**Background**

A motion-control brand sells servo drives and motors as matched sets to builders of machine tools and handling machines. It needs an AC servo motor with a keyed shaft for its 4.5 kW drive, made under contract. Its customers' machines already have the 180 mm mounting and the cable sets.

**Goals**

- 28.65 N m continuously at 1,500 rpm, 71.6 N m for short peaks, and 3,000 rpm top speed.
- Runs from the brand's 220 V three-phase drive, which gives 40 A continuously and 100 A at peak.
- Reports its angle within one turn as soon as it is switched on, to at least 17 bits, over RS-485 from a 5 V supply.
- Carries 1,470 N radially at the middle of the shaft extension, with 490 N axially either way, for 20,000 hours at 1,500 rpm.
- The shaft seal and the feedback unit can be changed without disturbing winding or bearings.

**Constraints**

- Flange 180 mm square; pilot 114.3 h7, 4 mm high; four M12 socket-head screws on a 200 mm circle, put in from behind.
- Shaft 35 h6, ending 79 mm from the mounting face, with a 10 x 8 key and an M12 thread in its end.
- Cable plugs: MIL-DTL-5015 24-11 for power, 20-29 for feedback.
- At most 260 mm behind the mounting face and 155 mm from axis to connector tops. Only connectors and their mounts may stand outside the flange's square.
- At most 26 kg.
- IP65, in air up to 40 °C. The machine supplies no cooling; the winding stays below 130 °C. The drive's overload model protects the motor.
- 12,000 a year.

The maker is a contract motor builder with winding, machining and assembly halls, and regular suppliers for castings, forgings, extrusions, sintered and moulded parts, pressings, rubber, electronics and finishing.

## Design

**Torque in a short, closed frame**

The motor must give 28.65 N m all day without outside cooling, so I size the air gap first. A rotor 98 mm across and 100 long works at 28.65 / (2π × 0.049² × 0.1) = 19 kPa of shear, which a closed motor without a fan can hold if its flange sheds heat too. The peak is 47 kPa.

Length decides the winding. Coils spread over a pole pitch would span 38 mm at the slots' middle and cross each other; I would allow 30 to 35 mm for each end. Coils wound round single teeth end 16 mm beyond the stack. With them the motor is 235 long; at the same clearances the spread winding adds at least 28 and breaks the limit of 260. So I take twelve teeth and ten poles.

The drive sets the turns. With 22 per coil I expect 0.9 N m/A and 55 V per 1,000 rpm: 32 A at rated torque, and 165 V at 3,000 rpm. Sixteen turns would need 44 A, and thirty would make 225 V. Two coils lie in series and two such pairs in parallel, so each 2 mm wire carries 16 A, or 5 A/mm². A phase then has the resistance of one coil, about 6 m of wire: 0.033 ohm cold and 0.044 hot. Copper loss is 3 × 32² × 0.044 = 135 W. With about 100 W in the iron, and friction and stray loss, I plan for 300 W.

A 2 mm wire and its nozzle cannot work through a slot mouth of 3.5. I therefore shear the yoke between the teeth and leave small hinges at the rim. The stack opens into a row with about 17 mm between shoes, is wound, closes on a mandrel and is welded at its seam. It takes 200 sheets of 0.5 mm M400-50A, or 2.4 million a year, which is work for a progressive die. Moulded PBT saddles and folded polyester liners insulate each tooth. A ring-shaped circuit board joins the 24 coil ends, so no wires need routing from coil to coil.

The rotor's flux is steady, so its core can be fifty 2 mm sheets of plain DC01. It carries twenty bonded NdFeB magnets under glass tape, with 0.9 mm of air gap. At 3,000 rpm a 47 g magnet pulls outward with 0.047 × 314² × 0.0455 = 210 N, only 0.16 MPa on its glue. Stainless plates close both ends and are drilled for balance.

**A housing that grips when hot**

The housing is an aluminium extrusion, 178 across. In cast iron its 3 kg would be 8, and the motor 28.5 kg against a limit of 26. A die casting 160 long would need draft inside and out; an extrusion needs none. Fourteen grooves in its sides add about 216 mm to an outline of 712, and leave at least 6 mm of wall. The corners are relieved so that the M12 screws reach the flange.

The stator is shrunk in by 0.25 ± 0.06. At 100 °C the smallest stack keeps 0.04. The hoop stress is then 70,000 × 0.04 / 162 = 17 MPa, which over 6 mm of wall presses with 1.3 MPa on 50,900 mm². At a friction of 0.15 that holds about 800 N m, far above the peak, but only in a bore dead on size. H7 allows 0.04 more and leaves no grip, so bore and stack must share the 0.06. A small pin only clocks the stack as it drops into the housing at 150 °C.

The front shield is solid out to its corners, 20 mm thick, which seats the bolts fully and holds no water. So thick a section tends to trap pores in a pressure die, and the O-ring's groove could open them. I pour it in A356 in a gravity die. The rear shield, cover and connector block are thin enough for pressure die casting in A380. The rear shield has 17 fins.

**The load on the shaft end**

The radial load acts 55.5 mm ahead of the front bearing's middle, and the bearings are 158.5 apart. The front one carries 1,470 × 214 / 158.5 = 1,985 N, the rear one 515 N. A spring preloads the pair with about 150 N, so the worst axial load in front is 640 N. The equivalent load is 0.56 × 1,985 + 1.85 × 640 = 2.3 kN. A 6207, rated near 26 kN, lasts about 16,000 hours; a 6208, near 30 kN, over 24,000. I take the 6208.

It is the fixed bearing: a retainer clamps its outer ring, and a shoulder and snap ring hold the inner one. The rear 6206 slides in its shield, because the aluminium frame outgrows the steel shaft. The C45 shaft is turned, its bearing seats are ground, and the seal's track is to be hardened. At the snap ring's groove, 37.5 mm across, bending is 13 MPa and torsion at peak 7 MPa; five times that, for the notch, stays far below the 250 or so that C45 bears.

**Knowing the angle**

A plain resolver gives one signal period a turn, which would have to be split 131,072 times for 17 bits. A track of 1,024 lines needs 128, so I use an absolute optical disc. If its disc sat on the motor shaft and its board on the shield, heat would move them apart by 178 × 11e-6 × 70 = 0.14 mm, a quarter of the 0.6 mm gap. So the encoder has two small bearings of its own and a thin spring tether, which stops it turning but lets it follow the shaft. It sits on a 1:10 taper, and an M5 thread in the spindle jacks it off.

**Two plugs and no leaks**

The power receptacle stands on a small block over a window in the housing. Three 4 mm² leads drop straight through to screw terminals on the ring board, clear of the rotor, and a fourth earths the housing. Five wires run from the encoder to a receptacle on its cover. A small plug of the usual kind is rated for 85 °C, and the encoder may run hotter, so the wires are soldered to its board; the drop of epoxy for the pads isn't in the model yet. Folded, they are nearly 100 mm long: the cover can hang on a hook above the encoder while the screws are turned, so that its weight stays off the pads.

Both shields seal with 2 mm O-rings squeezed by 20%. Four flat nitrile gaskets, 1.5 thick, close to 1.2 where metal meets metal. A 40 mm lip seal closes the shaft; at 3,000 rpm it rubs at 6.3 m/s.

**Building it, and opening it again**

The front bearing and its retainer go into the shield first, while the screws can be reached. The rotor is pressed in and the snap ring fitted from the front. The wound housing is guided over the rotor. Block, receptacle and earth lead follow, and the phase lugs are screwed down through the open rear. Then come the rear shield, the oil seal, and the encoder with its cover already wired to it. The encoder may seat at any angle; its offset is measured at the final test and stored.

**Check against the brief**

- Rated and peak torque, and speed: sized for, rated torque subject to the winding's heat below; to be tested. Expected current is 32 A rated and about 82 A at peak, inside the drive's 40 and 100.
- Shaft loads for 20,000 hours: met for bearing fatigue, at over 24,000. Grease life is open: at the 140 °C found below it needs bearings with a special grease and FKM seals, then a test.
- Angle feedback: absolute within one turn and laid out for 17 bits, RS-485 and 5 V; the board's circuit is to be designed, then tested.
- Seal and encoder changed alone: met. The key must come out before the seal. A new encoder comes wired to its own cover and receptacle, so nobody solders at the machine, and needs its offset measured again.
- Mounting, shaft and plugs: met as drawn, with a 180 flange, 114.3 h7 x 4 pilot, four 13.5 holes on 200, 35 h6 shaft to 79, 10 x 8 key, M12 thread, and plugs 24-11 and 20-29.
- Length 235 mm of 260, met. Connector top 139 mm of 155 above the axis, met. Nothing else outside the flange's square, met.
- Mass: met. The parts add up to about 22 kg, and I allow 23.5 kg.
- 12,000 a year: the processes suit it; winding 144,000 coils is to be timed.
- IP65: to be tested, with FKM seals if the housing passes the 100 °C or so that nitrile stands.
- Winding below 130 °C: not met in still air alone. About 0.25 m² of surface at 12 W/m²K needs 300 / (0.25 × 12) = 100 K to shed the heat, so the housing would reach 140 °C and free the smallest stack. My estimate of 110 °C holds only if much of the heat leaves through the flange; to be tested. Can the buyer's machines take it? If not, the motor needs more surface or less loss, to be worked out within the 25 mm and 2.5 kg left.

Some weak spots stay open. There is no temperature sensor in the winding, so the drive cannot notice grooves clogged with dirt. Does the buyer want one? The stator's fit lets go if housing and stack both reach about 155 °C, or 123 °C for the smallest stack in a true bore; it needs a cooler housing or a lock for the torque. The encoder may run above 85 °C, so its electronics must be rated for 125. Changing the front bearing means stripping the whole motor.

The model below has no added cooling. I won't release it until the path for the heat is settled.

design.py (build123d, millimetres) builds the pieces and their assembly, and ends with product, the parts list, where each made piece names the folder of its shop programs. Its other words: bodies: what moves as one, the first standing still; joins: how the copies of a body hold; joints: a tree, each at 0 in the pose drawn; flexible: thin and springy; cables: drawn only; order: each copy with the way it comes from, and how far; show: about six seconds of the product at work; stands: false if it is held, hung or bolted down; mounted: what a wall, door or bench holds; in_place: wound, tied or threaded where it sits; carries: the load of its use; yearly: how many are made in a year; spec: the ratings, loads, sizes and flows of such a product; drives: what moves each axis; tools: tool points with their payload; tolerances: datums, sizes and fits that matter, by piece. Part 1 of 2:

FILE: design.py
"""AC servo motor, 180 mm frame: 4.5 kW, 220 V, 28.65 N m at 1500 rpm, twelve slots and ten poles.

Pieces are built with Z along the shaft, pointing to the rear, and Y up.
"""
from functools import cache
from math import cos, pi, radians, sin, sqrt, tan

from build123d import *


# Stations along the shaft, from the mounting face
TIP_Z = -79
COLLAR_Z = -6
PILOT_Z = -4
SEAL_Z = -3
FRONT_BEARING_Z = 7
HOUSING_Z = 20
STACK_Z, STACK_L = 42, 100
LABEL_Z = 107
BLOCK_Z = 155
REAR_BEARING_Z = 166.5
REAR_Z = 180
ENCODER_Z = 194
SIGNAL_Z = 213
END_Z = 235

# Shop sizes
STOCK = 0.5  # on machined faces of the pressure die castings
DRAFT_OUT, DRAFT_IN = 1.5, 3
LEAD_IN = 0.5
PRESS, BEARING_FIT, SLIP, SLIDE = 0.06, 0.005, 0.04, 0.02  # interferences and plays, on the diameter
SHRINK = 0.25  # of the stator in the housing: 0.10 of it is left at 100 C, and it lets go at 155 C
SHRINK_BAND = (-0.06, 0.06)  # of the stack's outside, under and over
FRONT_SEAT_BAND, REAR_SEAT_BAND = (-0.003, 0.008), (-0.003, 0.006)  # ISO 286 k5, from the seats as drawn
SPINDLE_SEAT_BAND = (-0.004, 0.004)  # ISO 286 k5, from the seat as drawn: the fit alone holds the front inner ring
PLAY = 0.2  # round what is moulded, stamped or die-cut
PITCH = {2.5: 0.45, 3: 0.5, 4: 0.7, 5: 0.8, 8: 1.25, 12: 1.75}
TAP_DRILL = {2.5: 2.05, 3: 2.5, 4: 3.3, 5: 4.2, 8: 6.8, 12: 10.2}
CLEAR = {2.5: 2.7, 3: 3.4, 4: 4.5, 8: 9}
CAP_HEAD = {3: (5.5, 2.5), 4: (7, 3), 8: (13, 6)}  # ISO 4762: head, key
PAN_HEAD = {2.5: (5, 2.1), 3: (5.6, 2.4), 4: (8, 3.1), 5: (9.5, 3.7)}  # ISO 7045: head, height

# Bought parts: bore, outside, width
FRONT_BEARING = (40, 80, 18)  # 6208
REAR_BEARING = (30, 62, 16)  # 6206
FRONT_BALL, REAR_BALL = 12, 9.5
ENCODER_BEARING = (15, 24, 5)  # 6802 with C3 clearance, of which the fit and the taper under it take a part
OIL_SEAL = (40, 62, 7)  # DIN 3760
WAVE_SPRING, WAVE_FREE, WAVE_T, WAVES = (52, 61, 2.5), 4.3, 0.6, 4  # about 150 N as fitted
ENCODER_SPRING, ENCODER_SPRING_FREE, ENCODER_SPRING_T, ENCODER_WAVES = (20.5, 23.5, 1), 1.7, 0.2, 3  # about 10 N as fitted
WAVE_SET = 0.3  # each is drawn so much higher than its room, not at its free height
SNAP_D, SNAP_T, SNAP_GROOVE_W = 37.5, 1.75, 1.85  # DIN 471 40
CORD, GROOVE_W, GROOVE_DEPTH, GROOVE_AT = 2, 2.7, 1.6, 3.5  # O-rings, ISO 3601
GASKET_T, GASKET_GAP = 1.5, 1.2  # free, and squeezed until metal meets metal
GASKET_SEAT = 3  # width of the recess under each receptacle

# Front shield
FLANGE, FLANGE_R = 180, 15
PILOT_D, PILOT_RIM = 114.3, 5  # h7 pilot of the 180 frame
FACE_GROOVE = (74, 86, 4.5)  # inside, outside, depth
FACE_RECESS = 3
FACE_HOLE_CIRCLE, FACE_HOLE_D, FACE_HOLE_DEPTH = 93, 4, 3
BOLT_CIRCLE, BOLT_HOLE, BOLT_SINK = 200, 13.5, 15  # for M12
SCREW_CIRCLE, SCREW_ANGLE = 186, 33
SCREW_BORE, SCREW_SEAT = 15, 8.5
FRONT_STOCK = 1  # on its machined faces: it is poured in a gravity die, since its solid corners are too thick for a pressure die
FACE_WALL, FACE_FILLET, HUB_WALL, RIB_T = 4, 3, 4, 3.5
RIBS, RIB_TOP = 8, 17
SPIGOT_L, SPIGOT_WALL, SPIGOT_PLAY = 7, 4, 0.08
SEAL_LIP_D, ABUTMENT_D = 57, 72
RETAINER_CIRCLE, RETAINER_T, RETAINER_OD, RETAINER_NIP = 89, 2.5, 102, 0.2
RETAINER_BOSS, RETAINER_THREAD = 8, 11
HUB_Z = FRONT_BEARING_Z + FRONT_BEARING[2]

# Housing
BODY, RELIEF, RELIEF_R, EDGE_R = 178, 60, 10, 3
HOUSING_L = REAR_Z - HOUSING_Z
FLUTE_W, FLUTE_FIRST, FLUTE_PITCH = 5, 19, 10
FLUTE_DEPTHS = (3.5, 6, 10, 15)
STATOR_D, REAR_BORE, RAW_BORE = 162, 160, 159
SHOULDER_AT = STACK_Z + STACK_L - HOUSING_Z
SCREW_THREAD, BLOCK_THREAD = 17, 6.5
WINDOW, WINDOW_R, WINDOW_Z = (28, 18), 4.5, 162
EARTH_AT, EARTH_THREAD = (-9, 146), 5  # x, z
PIN_D, PIN_L, PIN_DEPTH, PIN_Z = 5, 10, 2.5, 137  # the pin that clocks the stator as it goes in, and its slot in the stack
LABEL, LABEL_R = (50, 26, 0.2), 2

# Rear shield, from its seat on the housing
PLATE_T = 6
FINS, FIN_TIP_R, FIN_H, FIN_T = 20, 81, 26, 3.4
FIN_ROOT_R = 48
REAR_FLOOR, DECK, DECK_D, DECK_HOLE = 2.5, 10, 81.4, 20
SPRING_SEAT = REAR_BEARING_Z + REAR_BEARING[2] + WAVE_SPRING[2] - REAR_Z
REAR_HUB = REAR_BEARING_Z - REAR_Z
SPRING_GROOVE = (62.5, 2)  # keeps the spring in its seat
BOSS_D, BOSS_H = 8, 10.5  # under the cover's screws

# Encoder cover, from its rim
COVER_Z = REAR_Z + PLATE_T + GASKET_GAP
COVER_L = END_Z - COVER_Z
COVER_D, COVER_WALL = 88, 3
TOWER_W, TOWER_TOP, TOWER_WALL = 50, 61, 3.5
TOWER_RIB, TOWER_THREAD = (6, 8.5), 5.6  # width, and depth from the pad
EAR_CIRCLE, EAR_D, EAR_T, EAR_THREAD, EAR_STOP = 100, 11, 4, 9, 7.5

# Connector block and MIL-DTL-5015 box receptacles
BLOCK, BLOCK_H, BLOCK_R = 45, 25, 3
BLOCK_WALL, BLOCK_POST, BLOCK_STOP = 3, 9, 5.5
BLOCK_LEAD = (3.2, 2.4, 8.5)  # cored into each end of a post for the drill: mouth, tip, depth
POWER = dict(flange=44.5, holes=34.9, thread=38.1, front=21, back=34.9, cutout=35.7)  # MS3102, shell 24
SIGNAL = dict(flange=38.1, holes=29.4, thread=31.8, front=19, back=28.6, cutout=29.4)  # MS3102, shell 20
SHELL_FLANGE, SHELL_BACK, CUP_L = 3.2, 8, 4
POWER_PITCH, SIGNAL_PITCH = 8.5, 4.8
BLOCK_Y = BODY / 2 + GASKET_GAP
POWER_Y = BLOCK_Y + BLOCK_H
EARTH_LUG, PHASE_LUG = (5.3, 10, 15), (4.3, 8, 14)  # DIN 46234 5-6 and 4-6: bore, outside, reach
LUG_T, LUG_BARREL = 1, (5.6, 4.6, 6)  # the barrel as crimped: wide, high, long
EARTH_WASHER, TERMINAL_WASHER = (5.3, 10, 0.5), (4.3, 9, 0.5)  # DIN 137
LEAD_D, LEAD_Z, LEAD_SLOT = 3.1, 160.5, (26, 10)  # a lead of 4 mm2, and the slot in the block's gasket that passes leads and lugs

# Shaft
SHAFT_D = 35  # h6
KEY, KEYWAY_DEPTH, KEY_BACK = (10, 8, 63), 5, 1  # DIN 6885, one end round
KEYWAY_W = KEY[0] - 0.04  # P9
END_THREAD, END_DEPTH, END_SINK = 12, 25, 14
SHOULDER_D, NECK_D, STUB_D = 50, 38, 16
CORE_SEAT_D = 45  # straight-knurled under the core and both plates, and drawn plain
TAPER_D, TAPER_L, TAPER = 10, 10, 0.1  # 1:10 encoder seat
STUB_THREAD, STUB_SINK = 12, 5
UNDERCUT_W, UNDERCUT = 2, 0.3  # grinding reliefs

# Stator
SHEET = 0.5  # insulated on both faces; the stack loses about 100 W at 1500 rpm
SHEETS = round(STACK_L / SHEET)
TEETH, STATOR_BORE, TOOTH_W = 12, 99.8, 14
SLOT_IN, SLOT_OUT, SLOT_MOUTH, SLOT_R = 51.5, 71, 3.5, 0.4
PEG_AT, PEG_D, PEG_L = 74.5, 3, 3
NOTCH_D, NOTCH_CIRCLE = 3, 163
HINGE_AT, HINGE_HOLE = 80, 1.2  # the web outside this hole links one tooth to the next
JOINT, SEAM_ANGLE = (SLOT_OUT, HINGE_AT - HINGE_HOLE / 4), 270 + 180 / TEETH  # radii between which the yoke is parted, and where the ring opens
JOINT_GAP = 0.02  # the joints are sheared without scrap and lie shut; drawn as a hairline
LINER_T, LINER_R, LINER_PROUD, LINER_LEGS = 0.25, 0.3, 2.5, (4.8, 11)  # the film stands proud of the core by the creepage distance
BARE_WIRE, WIRE = 2, 2.04  # copper, and over the enamel
WIRE_PITCH, ROWS, LAYERS = 2.1, 9, 3  # 22 turns: 0.9 N m/A when warm, and 55 V at 1000 rpm
CHEEK_T, CHEEK_H, CHEEK_W, FOOT_T = 1.5, (12, 18), (22, 32), 1.6  # inner and outer cheek; the outer one holds the board 2 clear of the coil
RING_BOARD = (101, 152, 2)
COIL_HOLE, COIL_TAIL = 2.3, 1.5
TERMINAL_THREAD, TERMINAL_BODY, TERMINAL_SPIGOT, TERMINAL_HOLE = 4, (7.5, 4), (5.4, 1.6), 5.5  # the spigot ends inside the board
TERMINAL_Y, TERMINAL_PITCH, LUG_TOE_IN = 60, 12.5, 12  # in a row under the window; the outer lugs point at their cups
LEAD_END = STACK_L + CHEEK_H[1] + RING_BOARD[2] + COIL_TAIL
RING_BOARD_Z = STACK_Z + STACK_L + CHEEK_H[1]
LUG_Z = RING_BOARD_Z + RING_BOARD[2] + TERMINAL_BODY[1]

# Rotor
POLES, ROTOR_D, WRAP_T = 10, 98, 0.4
ROTOR_SHEET = 2  # the flux in the core is steady, so its sheets needn't be thin
ROTOR_SHEETS = round(STACK_L / ROTOR_SHEET)
MAGNET = (26, 5.5, 49.5)
CORE_FLAT = ROTOR_D / 2 - WRAP_T - MAGNET[1]
NIB_H, NIB_R = 1, 0.25
CORE_HOLE_D, CORE_HOLE_CIRCLE = 5, 62  # for the stacking pins
BALANCE_D, BALANCE_T = 96, 4

# Encoder, from its front face
ENCODER_D, ENCODER_L, ENCODER_ROOM_D, ENCODER_FLOOR = 56, 18, 42, 12.5
ENCODER_LIP_D, ENCODER_LIP, BOND_GAP = 21, 1.5, 0.03
ENCODER_BOSS = (38, 1)  # the tether lies on this alone, so that its legs can flex
ENCODER_BEARINGS_AT = (ENCODER_LIP, ENCODER_LIP + ENCODER_BEARING[2] + ENCODER_SPRING[2])  # the preload spring lies between their outer rings
DISC, DISC_AT = (13, 39, 1), 15.5  # 0.6 under the sensor
DISC_FLOAT = 0.4  # room to centre the disc by its tracks, not by its bore
SPINDLE_L, SPINDLE_SHOULDER_D, SPINDLE_FLANGE, SPINDLE_NOSE_D = 17, 17.5, (26, 2), DISC[0] - DISC_FLOAT
JACK_THREAD = 5  # the centre screw passes through it; a screw of this size pushes the spindle off its taper
TRACK_R, LED_AT, LED_SEAT, LED_HOLE = 17.5, 7, 5.6, 4.8
LED_CAN, LED_FLANGE, LED_LENS, LED_LEGS = (4.7, 5), (5.4, 0.5), 1.2, (2.5, 4)  # TO-46 with a lens; its legs as cropped
BOARD_T, BOARD_HOLE, BOARD_CIRCLE, BOARD_THREAD = 1.6, 10, 49, 5.5
WIRE_WAY, LED_PADS, LED_LAND = 5, 2, 1.4  # the pads stand 0.8 clear of the body's metal
SIGNAL_PADS_Y, SIGNAL_PADS, SIGNAL_RISE = 13, 2, 8.6  # five wires soldered flat on the board, so that nothing passes it: place, pitch, and their straight start
TETHER_T, TETHER_R, TETHER_W, TETHER_LEG_W, TETHER_HOLE, TETHER_CORNER = 0.25, 1.2, 28, 10, 20, 2
TETHER_INNER, TETHER_KNEE, TETHER_OUTER, TETHER_END, TETHER_THREAD = 16, 29.5, 34.5, 38.5, 5.6
TETHER_H = ENCODER_Z - REAR_Z - DECK

UP = (Align.CENTER, Align.CENTER, Align.MIN)
DOWN = (Align.CENTER, Align.CENTER, Align.MAX)


def on_circle(d, count, start=0):
    """Points evenly spaced on a pitch circle."""
    return [(d / 2 * cos(a), d / 2 * sin(a)) for a in (radians(start + 360 * k / count) for k in range(count))]


def on_square(side):
    return on_circle(side * sqrt(2), 4, 45)


def lean(height, angle=DRAFT_IN):
    """How far a drafted wall leans over its height."""
    return height * tan(radians(angle))


BOLTS = on_circle(BOLT_CIRCLE, 4, 45)
SCREWS = on_circle(SCREW_CIRCLE, 4, SCREW_ANGLE)
FACE_HOLES = on_circle(FACE_HOLE_CIRCLE, 3, 90)
RETAINER_SCREWS = on_circle(RETAINER_CIRCLE, 4)
EARS = on_circle(EAR_CIRCLE, 4, 45)
BOARD_SCREWS = on_circle(BOARD_CIRCLE, 3, 90)
TETHER_FEET = on_circle(2 * TETHER_OUTER, 2)
TETHER_SCREWS = on_circle(2 * TETHER_INNER, 2)
CORE_HOLES = on_circle(CORE_HOLE_CIRCLE, POLES // 2, 90)
TOOTH_ANGLES = [360 * k / TEETH for k in range(TEETH)]
SEAM, HINGES = on_circle(STATOR_D, 1, SEAM_ANGLE), on_circle(2 * HINGE_AT, TEETH, SEAM_ANGLE)[1:]
TERMINALS = [(k * TERMINAL_PITCH, TERMINAL_Y) for k in (-1, 0, 1)]
LUG_ANGLES = [90 + k * LUG_TOE_IN for k in (-1, 0, 1)]


def level(z):
    return Plane.XY.offset(z)


def facing_front(z):
    return Location((0, 0, z), (180, 0, 0))


def on_top(y, z, x=0):
    """A place on an upward face, its Z pointing up."""
    return Location((x, y, z), (-90, 0, 0))


def half_section(*points):
    """A closed outline of (radius, z) points, to be revolved about Z."""
    with BuildSketch(Plane.XZ) as section:
        with BuildLine():
            Polyline(*points, close=True)
        make_face()
    return section.sketch


def upright_faces(part):
    return [face for face in part.faces() if abs(face.normal_at().Z) < 0.001]


def drill_depth(size, thread):
    return thread + 3 * PITCH[size]


def tapped_hole(size, thread):
    """The room of a blind tapped hole, from z = 0 down, with the drill's point."""
    core, depth = TAP_DRILL[size] / 2, drill_depth(size, thread)
    with BuildPart() as hole:
        revolve(half_section((0, 0), (size / 2, 0), (size / 2, -thread), (core, -thread), (core, -depth), (0, -depth - lean(core, 20))), Axis.Z)
    return hole.part


def ring(bore, outside, width):
    with BuildPart() as part:
        with BuildSketch():
            Circle(outside / 2)
            Circle(bore / 2, mode=Mode.SUBTRACT)
        extrude(amount=width)
    return part.part


def spigot_outline(bore, seat, way):
    """A shield's turned spigot as (radius, z): lead-in, fit, and the face that seats on the housing."""
    r = (bore - SPIGOT_PLAY) / 2
    return [(x, seat + way * z) for x, z in ((r - 2 * LEAD_IN, SPIGOT_L + LEAD_IN), (r, SPIGOT_L - LEAD_IN), (r, 0))]


def outside_of(outline):
    """All that lies further out than a turned outline."""
    return half_section(*outline, (FLANGE, outline[-1][1]), (FLANGE, outline[0][1]))


def inside_of(outline):
    return half_section(*outline, (0, outline[-1][1]), (0, outline[0][1]))


# ---------------------------------------------------------------- frame


def front_bore():
    """The turned bore of the front shield as (radius, z), from the rear: bearing seat, relief and seal shoulder."""
    seat, relief_z = FRONT_BEARING[1] / 2, FRONT_BEARING_Z - 1
    mouth = HUB_Z - RETAINER_NIP
    return [(seat + LEAD_IN, mouth), (seat, mouth - LEAD_IN), (seat, FRONT_BEARING_Z), (ABUTMENT_D / 2, FRONT_BEARING_Z), (ABUTMENT_D / 2, relief_z), (SEAL_LIP_D / 2, relief_z)]


def seal_bore():
    """The oil seal's seat as (radius, z), from the front."""
    seat, floor = OIL_SEAL[1] / 2, SEAL_Z + OIL_SEAL[2]
    return [(seat + LEAD_IN, SEAL_Z), (seat, SEAL_Z + 1), (seat, floor), (SEAL_LIP_D / 2, floor)]


def pilot_outline():
    return [(PILOT_D / 2 - 2 * LEAD_IN, PILOT_Z - LEAD_IN), (PILOT_D / 2, PILOT_Z + LEAD_IN), (PILOT_D / 2, 0)]


@cache
def front_shield_casting():
    stock = FRONT_STOCK
    back, hub_end, spigot_end = HOUSING_Z + stock, HUB_Z + stock, HOUSING_Z + SPIGOT_L
    pilot, rim = PILOT_D / 2 + stock, PILOT_D / 2 - PILOT_RIM
    groove_in, groove_out, groove_z = FACE_GROOVE[0] / 2, FACE_GROOVE[1] / 2, SEAL_Z + FACE_GROOVE[2]
    spigot, inside = STATOR_D / 2 + stock, STATOR_D / 2 - SPIGOT_WALL
    abutment, seat, hub = ABUTMENT_D / 2 - stock, FRONT_BEARING[1] / 2 - stock, FRONT_BEARING[1] / 2 + HUB_WALL
    seal, seal_floor, lip = OIL_SEAL[1] / 2 - stock, SEAL_Z + OIL_SEAL[2] - stock, SEAL_LIP_D / 2 - stock
    with BuildPart() as casting:
        # flange: solid from spigot to corners, so that the mounting bolts have a full seat and no water stands behind it
        with BuildSketch(level(-stock)):
            RectangleRounded(FLANGE, FLANGE, FLANGE_R)
        extrude(amount=back + stock, taper=DRAFT_OUT)
        # pilot, with the concentric steps of its face
        revolve(half_section((0, 0), (pilot + 0.2, 0), (pilot, PILOT_Z), (0, PILOT_Z)), Axis.Z)
        with BuildSketch(Plane.XZ) as steps:
            Polygon((0, PILOT_Z), (rim, PILOT_Z), (rim - 0.5, PILOT_Z + FACE_RECESS), (groove_out, PILOT_Z + FACE_RECESS),
                    (groove_out - 0.5, groove_z), (groove_in + 0.7, groove_z), (groove_in, SEAL_Z), (0, SEAL_Z), align=None)
            fillet([corner for corner in steps.vertices() if corner.X > 0 and corner.Y > PILOT_Z], 1)
        revolve(axis=Axis.Z, mode=Mode.SUBTRACT)
        with Locations([(x, y, PILOT_Z + FACE_RECESS) for x, y in FACE_HOLES]):
            Cone(FACE_HOLE_D / 2, FACE_HOLE_D / 2 - lean(FACE_HOLE_DEPTH, 2 * DRAFT_IN), FACE_HOLE_DEPTH, align=UP, mode=Mode.SUBTRACT)
        # spigot, the room for the coil ends, and the bearing hub
        revolve(half_section((0, back), (spigot + 0.3, back), (spigot, spigot_end), (0, spigot_end)), Axis.Z)
        with Locations((0, 0, FACE_WALL)):
            Cone(inside - lean(spigot_end - FACE_WALL), inside, spigot_end - FACE_WALL, align=UP, mode=Mode.SUBTRACT)
            Cone(hub + lean(hub_end - FACE_WALL), hub, hub_end - FACE_WALL, align=UP)
        fillet(casting.edges().filter_by_position(Axis.Z, FACE_WALL - 0.1, FACE_WALL + 0.1), FACE_FILLET)
        # ribs and retainer bosses
        with BuildSketch(level(FACE_WALL)):
            with PolarLocations((hub + inside) / 2, RIBS, 180 / RIBS):
                Rectangle(inside - hub + 3, RIB_T + 1)
        extrude(amount=RIB_TOP - FACE_WALL, taper=DRAFT_IN)
        with Locations([(x, y, FACE_WALL) for x, y in RETAINER_SCREWS]):
            Cone(RETAINER_BOSS / 2 + lean(hub_end - FACE_WALL, 2), RETAINER_BOSS / 2, hub_end - FACE_WALL, align=UP)
        # cored bore
        revolve(half_section((0, SEAL_Z), (seal, SEAL_Z), (seal - 0.4, seal_floor), (lip - 0.3, seal_floor), (lip, FRONT_BEARING_Z),
                             (abutment - 0.2, FRONT_BEARING_Z), (abutment, FRONT_BEARING_Z + stock),
                             (seat - 0.6, FRONT_BEARING_Z + stock), (seat, hub_end), (0, hub_end)), Axis.Z, mode=Mode.SUBTRACT)
        # cored mounting holes, counterbores and screw holes
        with Locations([(x, y, -stock) for x, y in BOLTS]):
            Cone(BOLT_HOLE / 2 - stock - lean(back + stock), BOLT_HOLE / 2 - stock, back + stock, align=UP, mode=Mode.SUBTRACT)
        with Locations([(x, y, -stock) for x, y in SCREWS]):
            Cone(SCREW_BORE / 2, SCREW_BORE / 2 - 0.55, SCREW_SEAT + stock, align=UP, mode=Mode.SUBTRACT)
        with Locations([(x, y, SCREW_SEAT) for x, y in SCREWS]):
            Cone(CLEAR[8] / 2, CLEAR[8] / 2 + lean(back - SCREW_SEAT), back - SCREW_SEAT, align=UP, mode=Mode.SUBTRACT)
    return casting.part


def make_front_shield():
    mouth = HUB_Z - RETAINER_NIP
    with BuildPart() as shield:
        add(front_shield_casting())
        # mounting face and pilot
        revolve(outside_of(pilot_outline()), Axis.Z, mode=Mode.SUBTRACT)
        # spigot with its O-ring groove
        revolve(outside_of(spigot_outline(STATOR_D, HOUSING_Z, 1)), Axis.Z, mode=Mode.SUBTRACT)
        with Locations((0, 0, HOUSING_Z + GROOVE_AT - GROOVE_W / 2)):
            add(ring(STATOR_D - 2 * GROOVE_DEPTH, FLANGE, GROOVE_W), mode=Mode.SUBTRACT)
        # hub face, bearing seat and seal seat
        revolve(half_section((0, HUB_Z + FRONT_STOCK), (RETAINER_OD / 2, HUB_Z + FRONT_STOCK), (RETAINER_OD / 2, mouth), *front_bore(), *seal_bore()[::-1], (0, SEAL_Z)), Axis.Z, mode=Mode.SUBTRACT)
        with Locations([Pos(at) * facing_front(0) for at in BOLTS]):
            CounterSinkHole(BOLT_HOLE / 2, BOLT_SINK / 2, counter_sink_angle=90)
        with Locations([(x, y, mouth) for x, y in RETAINER_SCREWS]):
            add(tapped_hole(4, RETAINER_THREAD), mode=Mode.SUBTRACT)
    return shield.part


def body_outline():
    """The square of housing and rear shield, its corners relieved for the mounting bolts."""
    with BuildSketch() as outline:
        Rectangle(BODY, 2 * RELIEF)
        Rectangle(2 * RELIEF, BODY)
        fillet(outline.vertices().group_by(SortBy.DISTANCE)[-1], EDGE_R)
        fillet(outline.vertices().group_by(SortBy.DISTANCE)[0], RELIEF_R)
    return outline.sketch


def housing_section(bore):
    """The extruded section. Beside each screw the deepest flute is left out."""
    flutes = [(side * (FLUTE_FIRST + k * FLUTE_PITCH), depth) for side, depths in ((1, FLUTE_DEPTHS[:-1]), (-1, FLUTE_DEPTHS)) for k, depth in enumerate(depths)]
    with BuildSketch() as section:
        add(body_outline())
        for y, depth in flutes:
            with Locations((BODY / 2, y), (-BODY / 2, -y)):
                RectangleRounded(2 * depth, FLUTE_W, 2, mode=Mode.SUBTRACT)
        fillet([v for v in section.vertices() if abs(v.X) > BODY / 2 - 0.1 and abs(v.Y) < RELIEF - 2 * EDGE_R], 1)
        Circle(bore / 2, mode=Mode.SUBTRACT)
    return section.sketch


def housing_bore():
    """The turned bore as (radius, z), from the front: the stator's seat ends at a shoulder."""
    seat, rear = STATOR_D / 2, REAR_BORE / 2
    return [(seat + LEAD_IN, 0), (seat, 1.5), (seat, SHOULDER_AT), (rear, SHOULDER_AT)]


def housing_lead_in():
    return [(REAR_BORE / 2 + LEAD_IN, HOUSING_L), (REAR_BORE / 2, HOUSING_L - 1.5)]


def make_housing():
    top = BODY / 2
    with BuildPart() as housing:
        extrude(housing_section(RAW_BORE), HOUSING_L, dir=(0, 0, 1))
        revolve(inside_of(housing_bore() + housing_lead_in()[::-1]), Axis.Z, mode=Mode.SUBTRACT)
        with Locations([Pos(at) * end for at in SCREWS for end in (facing_front(0), Pos(0, 0, HOUSING_L))]):
            add(tapped_hole(8, SCREW_THREAD), mode=Mode.SUBTRACT)
        # lead window, earth thread, the pin's hole and the block's threads
        with BuildSketch(on_top(top, WINDOW_Z - HOUSING_Z)):
            RectangleRounded(*WINDOW, WINDOW_R)
        extrude(amount=-top / 4, mode=Mode.SUBTRACT)
        with Locations(on_top(top, EARTH_AT[1] - HOUSING_Z, EARTH_AT[0])):
            Hole(EARTH_THREAD / 2, top / 4)
        with Locations(on_top(top, PIN_Z - HOUSING_Z)):
            Hole(PIN_D / 2, top / 4)
        with Locations([on_top(top, BLOCK_Z - HOUSING_Z + z, x) for x, z in on_square(POWER["holes"])]):
            add(tapped_hole(3, BLOCK_THREAD), mode=Mode.SUBTRACT)
    return housing.part


def fin():
    """One cooling fin of the rear shield, along X."""
    with BuildPart() as blade:
        with BuildSketch(level(PLATE_T)):
            with Locations(((FIN_ROOT_R + FIN_TIP_R) / 2, 0)):
                SlotOverall(FIN_TIP_R - FIN_ROOT_R + 2 * lean(FIN_H, 2), FIN_T)
        extrude(amount=FIN_H, taper=2)
    return blade.part


@cache
def rear_shield_casting():
    spigot, inside = REAR_BORE / 2 + STOCK, REAR_BORE / 2 - SPIGOT_WALL
    seat, hub, deck = REAR_BEARING[1] / 2 - STOCK, REAR_BEARING[1] / 2 + HUB_WALL, DECK_D / 2
    with BuildPart() as casting:
        with BuildSketch(level(-STOCK)):
            add(body_outline())
        extrude(amount=PLATE_T + STOCK, taper=2)
        fillet(casting.edges().group_by(Axis.Z)[-1], 1.5)
        # the deck carries the encoder and centres its cover
        revolve(half_section((0, PLATE_T), (deck, PLATE_T), (deck - 0.2, DECK - 1), (deck - 0.7, DECK), (0, DECK)), Axis.Z)
        # fins all round, but for the three places that the cover's tower takes
        with PolarLocations(0, FINS - 3, 90 + 2 * 360 / FINS, 360 * (FINS - 3) / FINS):
            add(fin())
        # spigot, hub, ribs and screw bosses
        revolve(half_section((0, -STOCK), (spigot + 0.3, -STOCK), (spigot, -SPIGOT_L), (0, -SPIGOT_L)), Axis.Z)
        revolve(half_section((0, -SPIGOT_L), (inside, -SPIGOT_L), (inside - 0.6, REAR_FLOOR), (0, REAR_FLOOR)), Axis.Z, mode=Mode.SUBTRACT)
        with Locations((0, 0, REAR_HUB)):
            Cone(hub, hub + lean(REAR_FLOOR - REAR_HUB), REAR_FLOOR - REAR_HUB, align=UP)
        fillet(casting.edges().filter_by(GeomType.CIRCLE).filter_by_position(Axis.Z, REAR_FLOOR - 0.1, REAR_FLOOR + 0.1), 1.5)
        with BuildSketch(level(REAR_FLOOR)):
            with PolarLocations((hub + inside) / 2, RIBS, 180 / RIBS):
                Rectangle(inside - hub + 3, RIB_T)
        extrude(amount=-SPIGOT_L, taper=DRAFT_IN + 1)
        with Locations([(x, y, REAR_FLOOR) for x, y in EARS]):
            Cone(BOSS_D / 2, BOSS_D / 2 + lean(BOSS_H), BOSS_H, align=DOWN)
        # cored bore
        revolve(half_section((0, REAR_HUB), (seat + 0.2, REAR_HUB), (seat - 0.55, SPRING_SEAT - STOCK), (DECK_HOLE / 2, SPRING_SEAT - STOCK),
                             (DECK_HOLE / 2 + 0.5, DECK), (0, DECK)), Axis.Z, mode=Mode.SUBTRACT)
        with Locations([(x, y, -STOCK) for x, y in SCREWS]):
            Cone(CLEAR[8] / 2 - 0.1, CLEAR[8] / 2 + 0.35, PLATE_T + STOCK, align=UP, mode=Mode.SUBTRACT)
    return casting.part


def rear_bore():
    seat = (REAR_BEARING[1] + SLIDE) / 2
    return [(seat + LEAD_IN, REAR_HUB), (seat, REAR_HUB + LEAD_IN), (seat, SPRING_SEAT)]


def make_rear_shield():
    with BuildPart() as shield:
        add(rear_shield_casting())
        revolve(outside_of(spigot_outline(REAR_BORE, 0, -1)), Axis.Z, mode=Mode.SUBTRACT)
        with Locations((0, 0, -GROOVE_AT - GROOVE_W / 2)):
            add(ring(REAR_BORE - 2 * GROOVE_DEPTH, FLANGE, GROOVE_W), mode=Mode.SUBTRACT)
        # sliding seat H6 of the rear bearing
        revolve(inside_of(rear_bore()), Axis.Z, mode=Mode.SUBTRACT)
        with Locations((0, 0, SPRING_SEAT)):
            Cylinder(SPRING_GROOVE[0] / 2, SPRING_GROOVE[1], align=DOWN, mode=Mode.SUBTRACT)
        with Locations([(x, y, PLATE_T) for x, y in EARS]):
            add(tapped_hole(4, EAR_THREAD), mode=Mode.SUBTRACT)
        with Locations([(x, y, DECK) for x, y in TETHER_FEET]):
            add(tapped_hole(3, TETHER_THREAD), mode=Mode.SUBTRACT)
    return shield.part


def cover_outline(inset, top):
    """The round cover with the tower that carries its receptacle"""
    with BuildSketch() as outline:
        Circle(COVER_D / 2 - inset)
        Rectangle(TOWER_W - 2 * inset, top, align=(Align.CENTER, Align.MIN))
        fillet(outline.vertices().group_by(Axis.Y)[-2], 6 + inset)
        fillet(outline.vertices().group_by(Axis.Y)[-1], 3.5 - inset / 4)
    return outline.sketch


def cover_ears():
    with BuildSketch() as ears:
        with PolarLocations(EAR_CIRCLE / 2 - EAR_D / 2, 4, 45):
            SlotCenterToCenter(EAR_D, EAR_D)
    return ears.sketch


def gasket_stop(d):
    """A foot that passes through a gasket, so that its screw clamps metal."""
    with BuildPart() as stop:
        Cone(d / 2 - lean(GASKET_GAP, 5), d / 2, GASKET_GAP, align=DOWN)
    return stop.part


TOWER_RIM = TOWER_TOP + lean(COVER_L, DRAFT_OUT) + STOCK / 2


@cache
def encoder_cover_casting():
    depth = COVER_L - COVER_WALL
    gain = lean(depth, DRAFT_OUT)
    with BuildPart() as casting:
        extrude(cover_outline(0, TOWER_RIM), COVER_L, taper=DRAFT_OUT)
        fillet(casting.edges().group_by(Axis.Z)[-1], 2)
        extrude(cover_ears(), EAR_T, taper=DRAFT_IN)
        extrude(cover_outline(COVER_WALL, TOWER_TOP - TOWER_WALL), depth, taper=DRAFT_OUT, mode=Mode.SUBTRACT)
        fillet(casting.faces().filter_by(Plane.XY).sort_by(Axis.Z)[-2].edges(), 1.2)
        # two ribs under the pad keep the receptacle's threads blind
        with BuildSketch(level(depth)):
            with Locations([(side * SIGNAL["holes"] / 2, TOWER_TOP - TOWER_RIB[1] - gain) for side in (-1, 1)]):
                RectangleRounded(TOWER_RIB[0] + 2 * gain, TOWER_RIB[1] + gain, 2.5, align=(Align.CENTER, Align.MIN))
        extrude(amount=-depth, taper=DRAFT_OUT)
        with Locations(EARS):
            add(gasket_stop(EAR_STOP))
    return casting.part


def make_encoder_cover():
    pad = on_top(TOWER_TOP, SIGNAL_Z - COVER_Z)
    with BuildPart() as cover:
        add(encoder_cover_casting())
        with Locations(pad):
            Box(2 * TOWER_W, 2 * COVER_L, 5, align=UP, mode=Mode.SUBTRACT)
            CounterBoreHole(SIGNAL["cutout"] / 2, SIGNAL["cutout"] / 2 + GASKET_SEAT, GASKET_GAP, TOWER_RIB[1] + 2)
            with Locations(on_square(SIGNAL["holes"])):
                add(tapped_hole(3, TOWER_THREAD), mode=Mode.SUBTRACT)
        with Locations(EARS):
            Hole(CLEAR[4] / 2)
    return cover.part


def block_room():
    """The inside of the connector block at its foot, between the four screw posts"""
    with BuildSketch() as room:
        Rectangle(BLOCK - 2 * BLOCK_WALL + 1, BLOCK - 2 * BLOCK_POST)
        Rectangle(BLOCK - 2 * BLOCK_POST, BLOCK - 2 * BLOCK_WALL + 1)
        fillet(room.vertices(), 3)
    return room.sketch


BLOCK_FOOT = BLOCK + 2 * lean(BLOCK_H, DRAFT_OUT)
BLOCK_ROOF = BLOCK_WALL + GASKET_GAP


@cache
def connector_block_casting():
    hole, (mouth, tip, depth) = POWER["cutout"] / 2, BLOCK_LEAD
    with BuildPart() as casting:
        with BuildSketch():
            RectangleRounded(BLOCK_FOOT, BLOCK_FOOT, BLOCK_R)
        extrude(amount=BLOCK_H, taper=DRAFT_OUT)
        extrude(block_room(), BLOCK_H - BLOCK_ROOF, mode=Mode.SUBTRACT)
        draft(upright_faces(casting), Plane.XY, -2.2)
        fillet(casting.faces().filter_by(Plane.XY).sort_by(Axis.Z)[-2].edges(), 1)
        # the receptacle's hole, and the recess for its gasket
        with Locations((0, 0, BLOCK_H)):
            Cone(hole, hole + 0.4, BLOCK_ROOF, align=DOWN, mode=Mode.SUBTRACT)
            Cone(hole + GASKET_SEAT, hole + GASKET_SEAT + 0.2, GASKET_GAP, align=DOWN, mode=Mode.SUBTRACT)
        with Locations(on_square(POWER["holes"])):
            add(gasket_stop(BLOCK_STOP))
            with Locations(Pos(0, 0, BLOCK_H), facing_front(-GASKET_GAP)):
                Cone(tip / 2, mouth / 2, depth, align=DOWN, mode=Mode.SUBTRACT)
    return casting.part


def make_connector_block():
    with BuildPart() as block:
        add(connector_block_casting())
        with Locations(on_square(POWER["holes"])):
            Hole(CLEAR[3] / 2)
    return block.part


LEAD_WAY = [(side * (LEAD_SLOT[0] - LEAD_SLOT[1]) / 2, BLOCK_Z - LEAD_Z) for side in (-1, 1)]
LUG_ROOM, LUG_ROOM_W = [(EARTH_AT[0] + x, BLOCK_Z - EARTH_AT[1]) for x in (0, EARTH_LUG[2])], EARTH_LUG[1] + 1


def make_block_gasket():
    """Also the leads' grommet: it spans the window, and holds them clear of its edges."""
    with BuildPart() as gasket:
        with BuildSketch():
            RectangleRounded(BLOCK_FOOT, BLOCK_FOOT, BLOCK_R)
            with Locations(on_square(POWER["holes"])):
                Circle((BLOCK_STOP + PLAY) / 2, mode=Mode.SUBTRACT)
            SlotArc(Edge.make_line(*LEAD_WAY), LEAD_SLOT[1], mode=Mode.SUBTRACT)
            SlotArc(Edge.make_line(*LUG_ROOM), LUG_ROOM_W, mode=Mode.SUBTRACT)
        extrude(amount=GASKET_T)
    return gasket.part


def receptacle_gasket(shell):
    """Bore and outside of the flat ring under a receptacle; it has room to bulge in its recess."""
    return shell["cutout"] + 1, shell["cutout"] + 2 * GASKET_SEAT - 3 * PLAY


def make_power_gasket():
    return ring(*receptacle_gasket(POWER), GASKET_T)


def make_receptacle_gasket():
    return ring(*receptacle_gasket(SIGNAL), GASKET_T)


def make_cover_gasket():
    with BuildPart() as gasket:
        with BuildSketch():
            add(cover_outline(0, TOWER_RIM))
            add(cover_ears())
            add(cover_outline(COVER_WALL, TOWER_TOP - TOWER_WALL), mode=Mode.SUBTRACT)
            with Locations(EARS):
                Circle((EAR_STOP + PLAY) / 2, mode=Mode.SUBTRACT)
        extrude(amount=GASKET_T)
    return gasket.part


def make_rating_label():
    with BuildPart() as label:
        with BuildSketch():
            RectangleRounded(*LABEL[:2], LABEL_R)
        extrude(amount=LABEL[2])
    return label.part


def make_bearing_retainer():
    with BuildPart() as retainer:
        add(ring(ABUTMENT_D, RETAINER_OD, RETAINER_T))
        with Locations(RETAINER_SCREWS):
            Hole(CLEAR[4] / 2)
    return retainer.part


# ---------------------------------------------------------------- stator


def stator_slot():
    """The slot between the tooth on +Y and its neighbour, as (x, y); its mouth runs on into the bore."""
    half = radians(180 / TEETH)
    beside_mouth = lambda y: ((y * sin(half) - SLOT_MOUTH / 2) / cos(half), y)
    side = [beside_mouth(SLOT_IN - 6), beside_mouth(SLOT_IN), (TOOTH_W / 2, SLOT_IN), (TOOTH_W / 2, SLOT_OUT)]
    other = [(y * sin(2 * half) - x * cos(2 * half), y * cos(2 * half) + x * sin(2 * half)) for x, y in side]
    return [*side, (SLOT_OUT * tan(half), SLOT_OUT), *other[::-1]]


def make_stator_lamination():
    """A chain of twelve teeth, hinged at the rim. The stack is opened into a row to be wound, and closed again at its seam."""
    with BuildSketch() as slot:
        with BuildLine():
            FilletPolyline(stator_slot(), radius=SLOT_R, close=True)
        make_face()
    with BuildPart() as lamination:
        with BuildSketch():
            Circle((STATOR_D + SHRINK) / 2)
            Circle(STATOR_BORE / 2, mode=Mode.SUBTRACT)
            with PolarLocations(0, TEETH):
                add(slot.sketch, mode=Mode.SUBTRACT)
            # holes for the insulators' pegs, notches for the stack's seams, and the pin's slot
            with PolarLocations(PEG_AT, TEETH):
                Circle(PEG_D / 2, mode=Mode.SUBTRACT)
            with PolarLocations(NOTCH_CIRCLE / 2, TEETH):
                Circle(NOTCH_D / 2, mode=Mode.SUBTRACT)
            with Locations((0, STATOR_D / 2)):
                RectangleRounded(PIN_D + PLAY, 2 * PIN_DEPTH, SLOT_R, mode=Mode.SUBTRACT)
            # twelve joints: eleven end at a hinge, and one in a notch for the closing weld
            with PolarLocations(JOINT[0], TEETH, SEAM_ANGLE):
                Rectangle(JOINT[1] - JOINT[0], JOINT_GAP, align=(Align.MIN, Align.CENTER), mode=Mode.SUBTRACT)
            with Locations(HINGES):
                Circle(HINGE_HOLE / 2, mode=Mode.SUBTRACT)
            with Locations(SEAM):
                Circle(NOTCH_D / 2, mode=Mode.SUBTRACT)
        extrude(amount=SHEET)
    return lamination.part


def arch(width, height):
    """A round-topped section whose flanks lean in by 2 degrees."""
    with BuildSketch() as section:
        Trapezoid(width, height, 88, align=(Align.CENTER, Align.MIN))
        fillet(section.vertices().group_by(Axis.Y)[-1], width / 2 - 0.2)
    return section.sketch


def make_tooth_insulator():
    """Stands on the end of the tooth on +Y: a saddle for the wire between two cheeks, and a foot with a peg."""
    crown = LINER_PROUD + TOOTH_W / 2 + LINER_T
    with BuildPart() as insulator:
        with BuildSketch(Plane.XZ.offset(CHEEK_T / 2 - SLOT_IN)):
            add(arch(TOOTH_W, crown))
        extrude(amount=SLOT_IN - SLOT_OUT - CHEEK_T)
        for y, width, height in zip((SLOT_IN - CHEEK_T / 2, SLOT_OUT + CHEEK_T / 2), CHEEK_W, CHEEK_H):
            with BuildSketch():
                with Locations((0, y)):
                    RectangleRounded(width, CHEEK_T, 0.5)
            extrude(amount=height, taper=0.8)
        with BuildSketch():
            with Locations((0, PEG_AT)):
                RectangleRounded(TOOTH_W, 2 * PEG_D, 1)
        extrude(amount=FOOT_T, taper=1)
        with Locations((0, PEG_AT)):
            Cylinder((PEG_D - PLAY) / 2, PEG_L, align=DOWN)
        chamfer(insulator.edges().group_by(Axis.Z)[0], 0.4)
        # the saddle is cored out from below
        with BuildSketch(Plane.XZ.offset(-SLOT_IN - 0.2)):
            add(arch(TOOTH_W - 2 * CHEEK_T, crown - CHEEK_T))
        extrude(amount=SLOT_IN - SLOT_OUT + 0.4, mode=Mode.SUBTRACT)
        draft([face for face in insulator.faces().filter_by(GeomType.PLANE) if abs(face.normal_at().Z) < 0.001], Plane.XY, -1)
    return insulator.part


def make_slot_liner():
    """A channel of film: its back lies on the tooth's flank (x = 0), its legs on the shoe and on the yoke."""
    depth, (short, long) = SLOT_OUT - SLOT_IN, LINER_LEGS
    with BuildPart() as liner:
        with BuildSketch():
            with BuildLine():
                outer = FilletPolyline((short, 0), (0, 0), (0, depth), (long, depth), radius=LINER_R + LINER_T)
                inner = FilletPolyline((short, LINER_T), (LINER_T, LINER_T), (LINER_T, depth - LINER_T), (long, depth - LINER_T), radius=LINER_R)
                Line(outer @ 0, inner @ 0)
                Line(outer @ 1, inner @ 1)
            make_face()
        extrude(amount=STACK_L / 2 + LINER_PROUD, both=True)
    return liner.part


def coil_legs():
    """Each run of the wire through a slot, in the order wound, as (x, y). Layers run outward and inward in turn."""
    x = lambda layer: TOOTH_W / 2 + LINER_T + WIRE / 2 + layer * WIRE_PITCH
    y = lambda row: (SLOT_IN + SLOT_OUT) / 2 + (row - (ROWS - 1) / 2) * WIRE_PITCH
    legs, row = [], 0
    for layer in range(LAYERS):
        step, last = (-1, 1) if layer % 2 else (1, ROWS - 1)
        while row != last:
            legs += [(-x(layer), y(row)), (x(layer), y(row + step))]
            row += step
    return legs


def coil_runs():
    """Start and end of each straight run of the wire. The first and the last stand up through the connection board."""
    ends = (STACK_L + LINER_PROUD, -LINER_PROUD)
    runs = [[Vector(x, y, z) for z in (ends[::-1] if k % 2 else ends)] for k, (x, y) in enumerate(coil_legs())]
    runs[0][0].Z = runs[-1][1].Z = LEAD_END
    return runs


def make_coil():
    runs = coil_runs()
    with BuildPart() as coil:
        with BuildLine() as path:
            for run in runs:
                Line(*run)
            for (start, end), (following, _) in zip(runs, runs[1:]):
                TangentArc(end, following, tangent=end - start)
        with BuildSketch(Plane(runs[0][0])):
            Circle(WIRE / 2)
        sweep(path=path.wire(), clean=False)
    return coil.part


def coil_ends(tooth):
    """Where a coil's start and finish pass through the connection board."""
    legs = coil_legs()
    return [tuple(Vector(x, y).rotate(Axis.Z, TOOTH_ANGLES[tooth]))[:2] for x, y in (legs[0], legs[-1])]


def make_connection_board():
    with BuildPart() as board:
        add(ring(*RING_BOARD))
        with Locations([at for tooth in range(TEETH) for at in coil_ends(tooth)]):
            Hole(COIL_HOLE / 2)
        with Locations(TERMINALS):
            Hole(TERMINAL_HOLE / 2)
    return board.part


# ---------------------------------------------------------------- rotor

CORE_Z = STACK_Z - BALANCE_T
CORE_END = STACK_Z + STACK_L + BALANCE_T + 2
SEAT_END = REAR_BEARING_Z + REAR_BEARING[2] + 1
TAPER_START, SHAFT_END = ENCODER_Z - 2, ENCODER_Z + TAPER_L
SEAL_TRACK_D = OIL_SEAL[0] - SLIP  # the bearing slides over it
KEY_ROUND_Z = TIP_Z + KEY_BACK + KEY[2] - KEY[0] / 2
# Grooves as root diameter, from, to: the snap ring's, and a relief at each ground shoulder
SHAFT_GROOVES = [
    (SHAFT_D - 2 * UNDERCUT, COLLAR_Z - UNDERCUT_W, COLLAR_Z),
    (SNAP_D, FRONT_BEARING_Z - (SNAP_T + SNAP_GROOVE_W) / 2, FRONT_BEARING_Z - (SNAP_T - SNAP_GROOVE_W) / 2),
    (FRONT_BEARING[0] - 2 * UNDERCUT, HUB_Z - UNDERCUT_W, HUB_Z),
    (CORE_SEAT_D - 2 * UNDERCUT, CORE_Z, CORE_Z + UNDERCUT_W / 2),
    (REAR_BEARING[0] - 2 * UNDERCUT, REAR_BEARING_Z, REAR_BEARING_Z + UNDERCUT_W),
    (TAPER_D - 2 * UNDERCUT, TAPER_START, TAPER_START + UNDERCUT_W / 2),
]


def taper_radius(z):
    return (TAPER_D - TAPER * (z - ENCODER_Z)) / 2


def lead_in(d, z, rise, run, stock):
    """The chamfer at the start of a ground seat; it runs on through the grinding stock."""
    return [(d / 2 - rise, z), (d / 2 + stock, z + run * (1 + stock / rise))]


def shaft_front(stock=0):
    """The shaft from its tip to its largest step as (radius, z), with stock on the ground seats."""
    seat, collar, step_z = (FRONT_BEARING[0] + BEARING_FIT) / 2 + stock, SHOULDER_D / 2, FRONT_BEARING_Z - SNAP_T / 2
    return [*lead_in(SHAFT_D, TIP_Z, 1, 1, stock), (SHAFT_D / 2 + stock, COLLAR_Z),
            *lead_in(SEAL_TRACK_D, COLLAR_Z, LEAD_IN, 1.5, stock), (SEAL_TRACK_D / 2 + stock, step_z),
            (seat, step_z + 0.5), (seat, HUB_Z), (collar - LEAD_IN, HUB_Z), (collar, HUB_Z + LEAD_IN)]


def shaft_rear(stock=0):
    """The shaft from its rear end to its largest step."""
    stub, neck, collar, seat_d, core_d = STUB_D / 2, NECK_D / 2, SHOULDER_D / 2, REAR_BEARING[0] + BEARING_FIT, CORE_SEAT_D + PRESS
    return [*lead_in(2 * taper_radius(SHAFT_END - 0.3), SHAFT_END, 0.3, -0.3, stock), (taper_radius(TAPER_START) + stock, TAPER_START),
            (stub - LEAD_IN, TAPER_START), (stub, TAPER_START - LEAD_IN), (stub, SEAT_END),
            *lead_in(seat_d, SEAT_END, LEAD_IN, -1, stock), (seat_d / 2 + stock, REAR_BEARING_Z),
            (neck - LEAD_IN, REAR_BEARING_Z), (neck, REAR_BEARING_Z - LEAD_IN), (neck, CORE_END),
            *lead_in(core_d, CORE_END, LEAD_IN, -1.5, 0), (core_d / 2, CORE_Z), (collar - LEAD_IN, CORE_Z), (collar, CORE_Z - LEAD_IN)]

def key_outline(start, width):
    """Key and keyway, on the keyway's floor: square at start, round at the inner end."""
    with BuildSketch(Plane.YZ.offset(SHAFT_D / 2 - KEYWAY_DEPTH)) as outline:
        with Locations((0, KEY_ROUND_Z)):
            Circle(width / 2)
            Rectangle(width, KEY_ROUND_Z - start, align=(Align.CENTER, Align.MAX))
    return outline.sketch


def make_shaft():
    with BuildPart() as shaft:
        revolve(half_section((0, TIP_Z), *shaft_front(), *shaft_rear()[::-1], (0, SHAFT_END)), Axis.Z)
        for root, start, end in SHAFT_GROOVES:
            with Locations((0, 0, start)):
                add(ring(root, SHOULDER_D, end - start), mode=Mode.SUBTRACT)
        extrude(key_outline(TIP_Z, KEYWAY_W), KEY[1], dir=(1, 0, 0), mode=Mode.SUBTRACT)
        # tapped ends with 60 degree centres, DIN 332 D
        for end, size, depth, sink in ((facing_front(TIP_Z), END_THREAD, END_DEPTH, END_SINK), (Pos(0, 0, SHAFT_END), 4, STUB_THREAD, STUB_SINK)):
            with Locations(end):
                add(tapped_hole(size, depth), mode=Mode.SUBTRACT)
                Cone(0, sink / 2, sink / 2 * sqrt(3), align=DOWN, mode=Mode.SUBTRACT)
    return shaft.part


def rotor_outline():
    """Ten flats for the magnets, with a locating nib between each two."""
    x = MAGNET[0] / 2 + NIB_R
    pole = [(x, CORE_FLAT + NIB_H), (x, CORE_FLAT), (-x, CORE_FLAT), (-x, CORE_FLAT + NIB_H)]
    return [tuple(Vector(at).rotate(Axis.Z, 360 * k / POLES))[:2] for k in range(POLES) for at in pole]


def make_rotor_lamination():
    with BuildPart() as lamination:
        with BuildSketch() as blank:
            Polygon(rotor_outline(), align=None)
            fillet(blank.vertices(), NIB_R)
            Circle(CORE_SEAT_D / 2, mode=Mode.SUBTRACT)
            with Locations(CORE_HOLES):
                Circle(CORE_HOLE_D / 2, mode=Mode.SUBTRACT)
        extrude(amount=ROTOR_SHEET)
    return lamination.part


def make_balance_plate():
    with BuildPart() as plate:
        add(ring(CORE_SEAT_D, BALANCE_D, BALANCE_T))
        chamfer(plate.edges().group_by(Axis.Z)[0].sort_by(SortBy.RADIUS)[0], LEAD_IN)
    return plate.part


def make_magnet():
    with BuildPart() as magnet:
        with BuildSketch():
            with Locations((0, CORE_FLAT)):
                Rectangle(MAGNET[0], 2 * MAGNET[1], align=(Align.CENTER, Align.MIN))
            Circle(CORE_FLAT + MAGNET[1], mode=Mode.INTERSECT)
        extrude(amount=MAGNET[2])
    return magnet.part


def make_rotor_wrap():
    return ring(ROTOR_D - 2 * WRAP_T, ROTOR_D, STACK_L)


# ---------------------------------------------------------------- encoder


def encoder_bore():
    """The inside of the encoder body as (radius, z), from the rear: the disc's room, then the bearings' seat."""
    room, seat = ENCODER_ROOM_D / 2, (ENCODER_BEARING[1] + BOND_GAP) / 2
    return [(room + 0.3, ENCODER_L), (room, ENCODER_L - 0.3), (room, ENCODER_FLOOR), (seat + LEAD_IN, ENCODER_FLOOR), (seat, ENCODER_FLOOR - LEAD_IN),
            (seat, ENCODER_LIP), (ENCODER_LIP_D / 2, ENCODER_LIP), (ENCODER_LIP_D / 2, 0)]


def encoder_front():
    """The front of the encoder body as (radius, z): the tether's boss, and the relief round it."""
    (boss, relief), outside = ENCODER_BOSS, ENCODER_D / 2
    return [(boss / 2, 0), (boss / 2, relief), (outside - LEAD_IN, relief), (outside, relief + LEAD_IN)]


def make_encoder_body():
    outside = ENCODER_D / 2
    with BuildPart() as body:
        revolve(half_section(*encoder_bore(), *encoder_front(), (outside, ENCODER_L - LEAD_IN), (outside - LEAD_IN, ENCODER_L)), Axis.Z)
        with Locations([(x, y, ENCODER_L) for x, y in BOARD_SCREWS]):
            add(tapped_hole(2.5, BOARD_THREAD), mode=Mode.SUBTRACT)
        with Locations([Pos(at) * facing_front(0) for at in TETHER_SCREWS]):
            add(tapped_hole(3, TETHER_THREAD), mode=Mode.SUBTRACT)
        # the LED's seat, and the way for its wires
        with Locations(Pos(0, -TRACK_R) * facing_front(0)):
            CounterBoreHole(LED_HOLE / 2, LED_SEAT / 2, LED_AT + LED_FLANGE[1])
        with Locations((0, -BOARD_CIRCLE / 2)):
            Hole(WIRE_WAY / 2)
    return body.part


SPINDLE_SEAT_D, SPINDLE_SEAT_L = ENCODER_BEARING[0] + BEARING_FIT, ENCODER_BEARINGS_AT[1] + ENCODER_BEARING[2]
SPINDLE_RELIEF = (ENCODER_BEARING[0] - 2 * UNDERCUT, SPINDLE_SEAT_L - UNDERCUT_W / 2, SPINDLE_SEAT_L)  # for grinding: root diameter, from, to


def spindle_outside(stock=0):
    """The encoder spindle as (radius, z), from the front: bearing seat with its grinding stock, shoulder, disc flange and nose."""
    seat, shoulder, flange, nose = SPINDLE_SEAT_D / 2 + stock, SPINDLE_SHOULDER_D / 2, SPINDLE_FLANGE[0] / 2, SPINDLE_NOSE_D / 2
    shoulder_z, flange_z = SPINDLE_SEAT_L, DISC_AT - SPINDLE_FLANGE[1]
    return [*lead_in(SPINDLE_SEAT_D, 0, 0.3, 1, stock), (seat, shoulder_z), (shoulder, shoulder_z), (shoulder, flange_z), (flange, flange_z),
            (flange, DISC_AT), (nose, DISC_AT), (nose, SPINDLE_L - 0.3), (nose - 0.3, SPINDLE_L)]


def spindle_bore():
    depth = TAPER_L + 1
    return [(TAPER_D / 2 + 0.3, 0), (taper_radius(ENCODER_Z + 0.3), 0.3), (taper_radius(ENCODER_Z + depth), depth)]


def make_encoder_spindle():
    bore, (root, start, end) = spindle_bore(), SPINDLE_RELIEF
    with BuildPart() as spindle:
        revolve(half_section(*spindle_outside(), (0, SPINDLE_L), (0, bore[-1][1]), *bore[::-1]), Axis.Z)
        with Locations((0, 0, start)):
            add(ring(root, SPINDLE_SHOULDER_D, end - start), mode=Mode.SUBTRACT)
        Hole(JACK_THREAD / 2)
    return spindle.part


def tether_outline(end):
    """The tether seen along the shaft: a wide middle that narrows to two legs."""
    quarter = [(end, TETHER_LEG_W / 2), (TETHER_INNER + 5, TETHER_LEG_W / 2), (TETHER_HOLE / 2, TETHER_W / 2)]
    half = quarter + [(-x, y) for x, y in quarter[::-1]]
    return half + [(-x, -y) for x, y in half]


def make_encoder_tether():
    """A leaf under the encoder body (z = 0), cranked down to two feet on the rear shield."""
    t, knee = TETHER_T, TETHER_KNEE
    tight, wide = TETHER_R, TETHER_R + TETHER_T
    crank = lambda x, z: [(-TETHER_END, z - TETHER_H + t), (-x, z - TETHER_H + t), (-x, z), (x, z), (x, z - TETHER_H + t), (TETHER_END, z - TETHER_H + t)]
    with BuildPart() as tether:
        with BuildSketch(Plane.XZ):
            with BuildLine():
                upper = FilletPolyline(crank(knee, 0), radius=[tight, wide, wide, tight])
                lower = FilletPolyline(crank(knee - t, -t), radius=[wide, tight, tight, wide])
                Line(upper @ 0, lower @ 0)
                Line(upper @ 1, lower @ 1)
            make_face()
        extrude(amount=TETHER_W, both=True)
        with BuildSketch() as plan:
            Polygon(tether_outline(TETHER_END), align=None)
            fillet(plan.vertices(), TETHER_CORNER)
        extrude(amount=2 * TETHER_H, both=True, mode=Mode.INTERSECT)
        Hole(TETHER_HOLE / 2)
        with Locations(TETHER_SCREWS + TETHER_FEET):
            Hole(CLEAR[3] / 2)
    return tether.part


LED_WIRES = [(side * LED_PADS / 2, -BOARD_CIRCLE / 2) for side in (-1, 1)]


def make_encoder_board():
    with BuildPart() as board:
        add(ring(BOARD_HOLE, ENCODER_D, BOARD_T))
        with Locations(BOARD_SCREWS):
            Hole(CLEAR[2.5] / 2)
    return board.part


def make_code_disc():
    return ring(*DISC)


# ---------------------------------------------------------------- standard parts


def make_cap_screw(size, length):
    head, key = CAP_HEAD[size]
    with BuildPart() as screw:
        Cylinder(head / 2, size, align=UP)
        chamfer(screw.edges().group_by(Axis.Z)[-1], size / 10)
        Cylinder(size / 2, length, align=DOWN)
        chamfer(screw.edges().group_by(Axis.Z)[0], min(0.12 * size, 0.6))
        with BuildSketch(level(size)):
            RegularPolygon(key / 2, 6, major_radius=False)
        extrude(amount=-0.55 * size, mode=Mode.SUBTRACT)
    return screw.part


def make_pan_screw(size, length):
    head, height = PAN_HEAD[size]
    with BuildPart() as screw:
        Cylinder(head / 2, height, align=UP)
        fillet(screw.edges().group_by(Axis.Z)[-1], 0.55 * height)
        Cylinder(size / 2, length, align=DOWN)
        chamfer(screw.edges().group_by(Axis.Z)[0], 0.12 * size)
        with BuildSketch(level(height)):
            Rectangle(0.9 * size, 0.2 * size)
            Rectangle(0.2 * size, 0.9 * size)
        extrude(amount=-0.6 * height, mode=Mode.SUBTRACT)
    return screw.part


def race_split(bore, outside):
    return bore + 0.32 * (outside - bore)


def make_inner_ring(bore, outside, width, ball=0):
    with BuildPart() as inner:
        add(ring(bore, race_split(bore, outside), width))
        chamfer(inner.edges().filter_by(GeomType.CIRCLE).group_by(SortBy.RADIUS)[0], 0.06 * width)
        if ball:
            with Locations((0, 0, width / 2)):
                Torus((bore + outside) / 4, ball / 2 + 0.03, mode=Mode.SUBTRACT)
    return inner.part


def make_outer_ring(bore, outside, width, ball=0):
    """The outer ring with its two seals and, in the large bearings, the row of balls between them as one ring"""
    land, recess = outside - 0.3 * (outside - bore), 0.06 * width
    with BuildPart() as outer:
        add(ring(land, outside, width))
        chamfer(outer.edges().filter_by(GeomType.CIRCLE).group_by(SortBy.RADIUS)[-1], recess)
        with Locations((0, 0, recess)):
            add(ring(race_split(bore, outside) + 0.1, outside - 2, width - 2 * recess))
        if ball:
            with Locations((0, 0, width / 2)):
                Cylinder(land / 2, width - 4 * recess, mode=Mode.SUBTRACT)
                Torus((bore + outside) / 4, ball / 2)
    return outer.part


def make_oil_seal():
    """Rubber-covered case and a lip that is drawn 0.2 into the shaft; the spring side faces out."""
    shaft, case, width = OIL_SEAL[0] / 2, OIL_SEAL[1] / 2 + 0.1, OIL_SEAL[2]
    with BuildPart() as seal:
        revolve(half_section((case, 0), (case, width - 1), (case - 0.5, width), (shaft + 0.5, width), (shaft + 0.8, 4), (shaft - 0.2, 2), (shaft - 0.2, 1.5), (shaft + 0.8, 0.5),
                             (shaft + 3, 0.5), (shaft + 3.5, 2), (shaft + 2.5, width - 2), (case - 2, width - 2), (case - 1.5, 0)), Axis.Z)
    return seal.part


def make_o_ring(outside):
    with BuildPart() as o_ring:
        Torus((outside - CORD) / 2, CORD / 2)
    return o_ring.part


def make_snap_ring():
    with BuildPart() as clip:
        with BuildSketch():
            with Locations((0, -1)):
                Circle(SNAP_D / 2 + 3.4)
            with Locations((0, SNAP_D / 2 + 2)):
                RectangleRounded(15, 7, 2)
            Circle(SNAP_D / 2, mode=Mode.SUBTRACT)
            Rectangle(3, SNAP_D, align=(Align.CENTER, Align.MIN), mode=Mode.SUBTRACT)
            with Locations((-4.5, SNAP_D / 2 + 3), (4.5, SNAP_D / 2 + 3)):
                Circle(1.25, mode=Mode.SUBTRACT)
        extrude(amount=SNAP_T)
    return clip.part
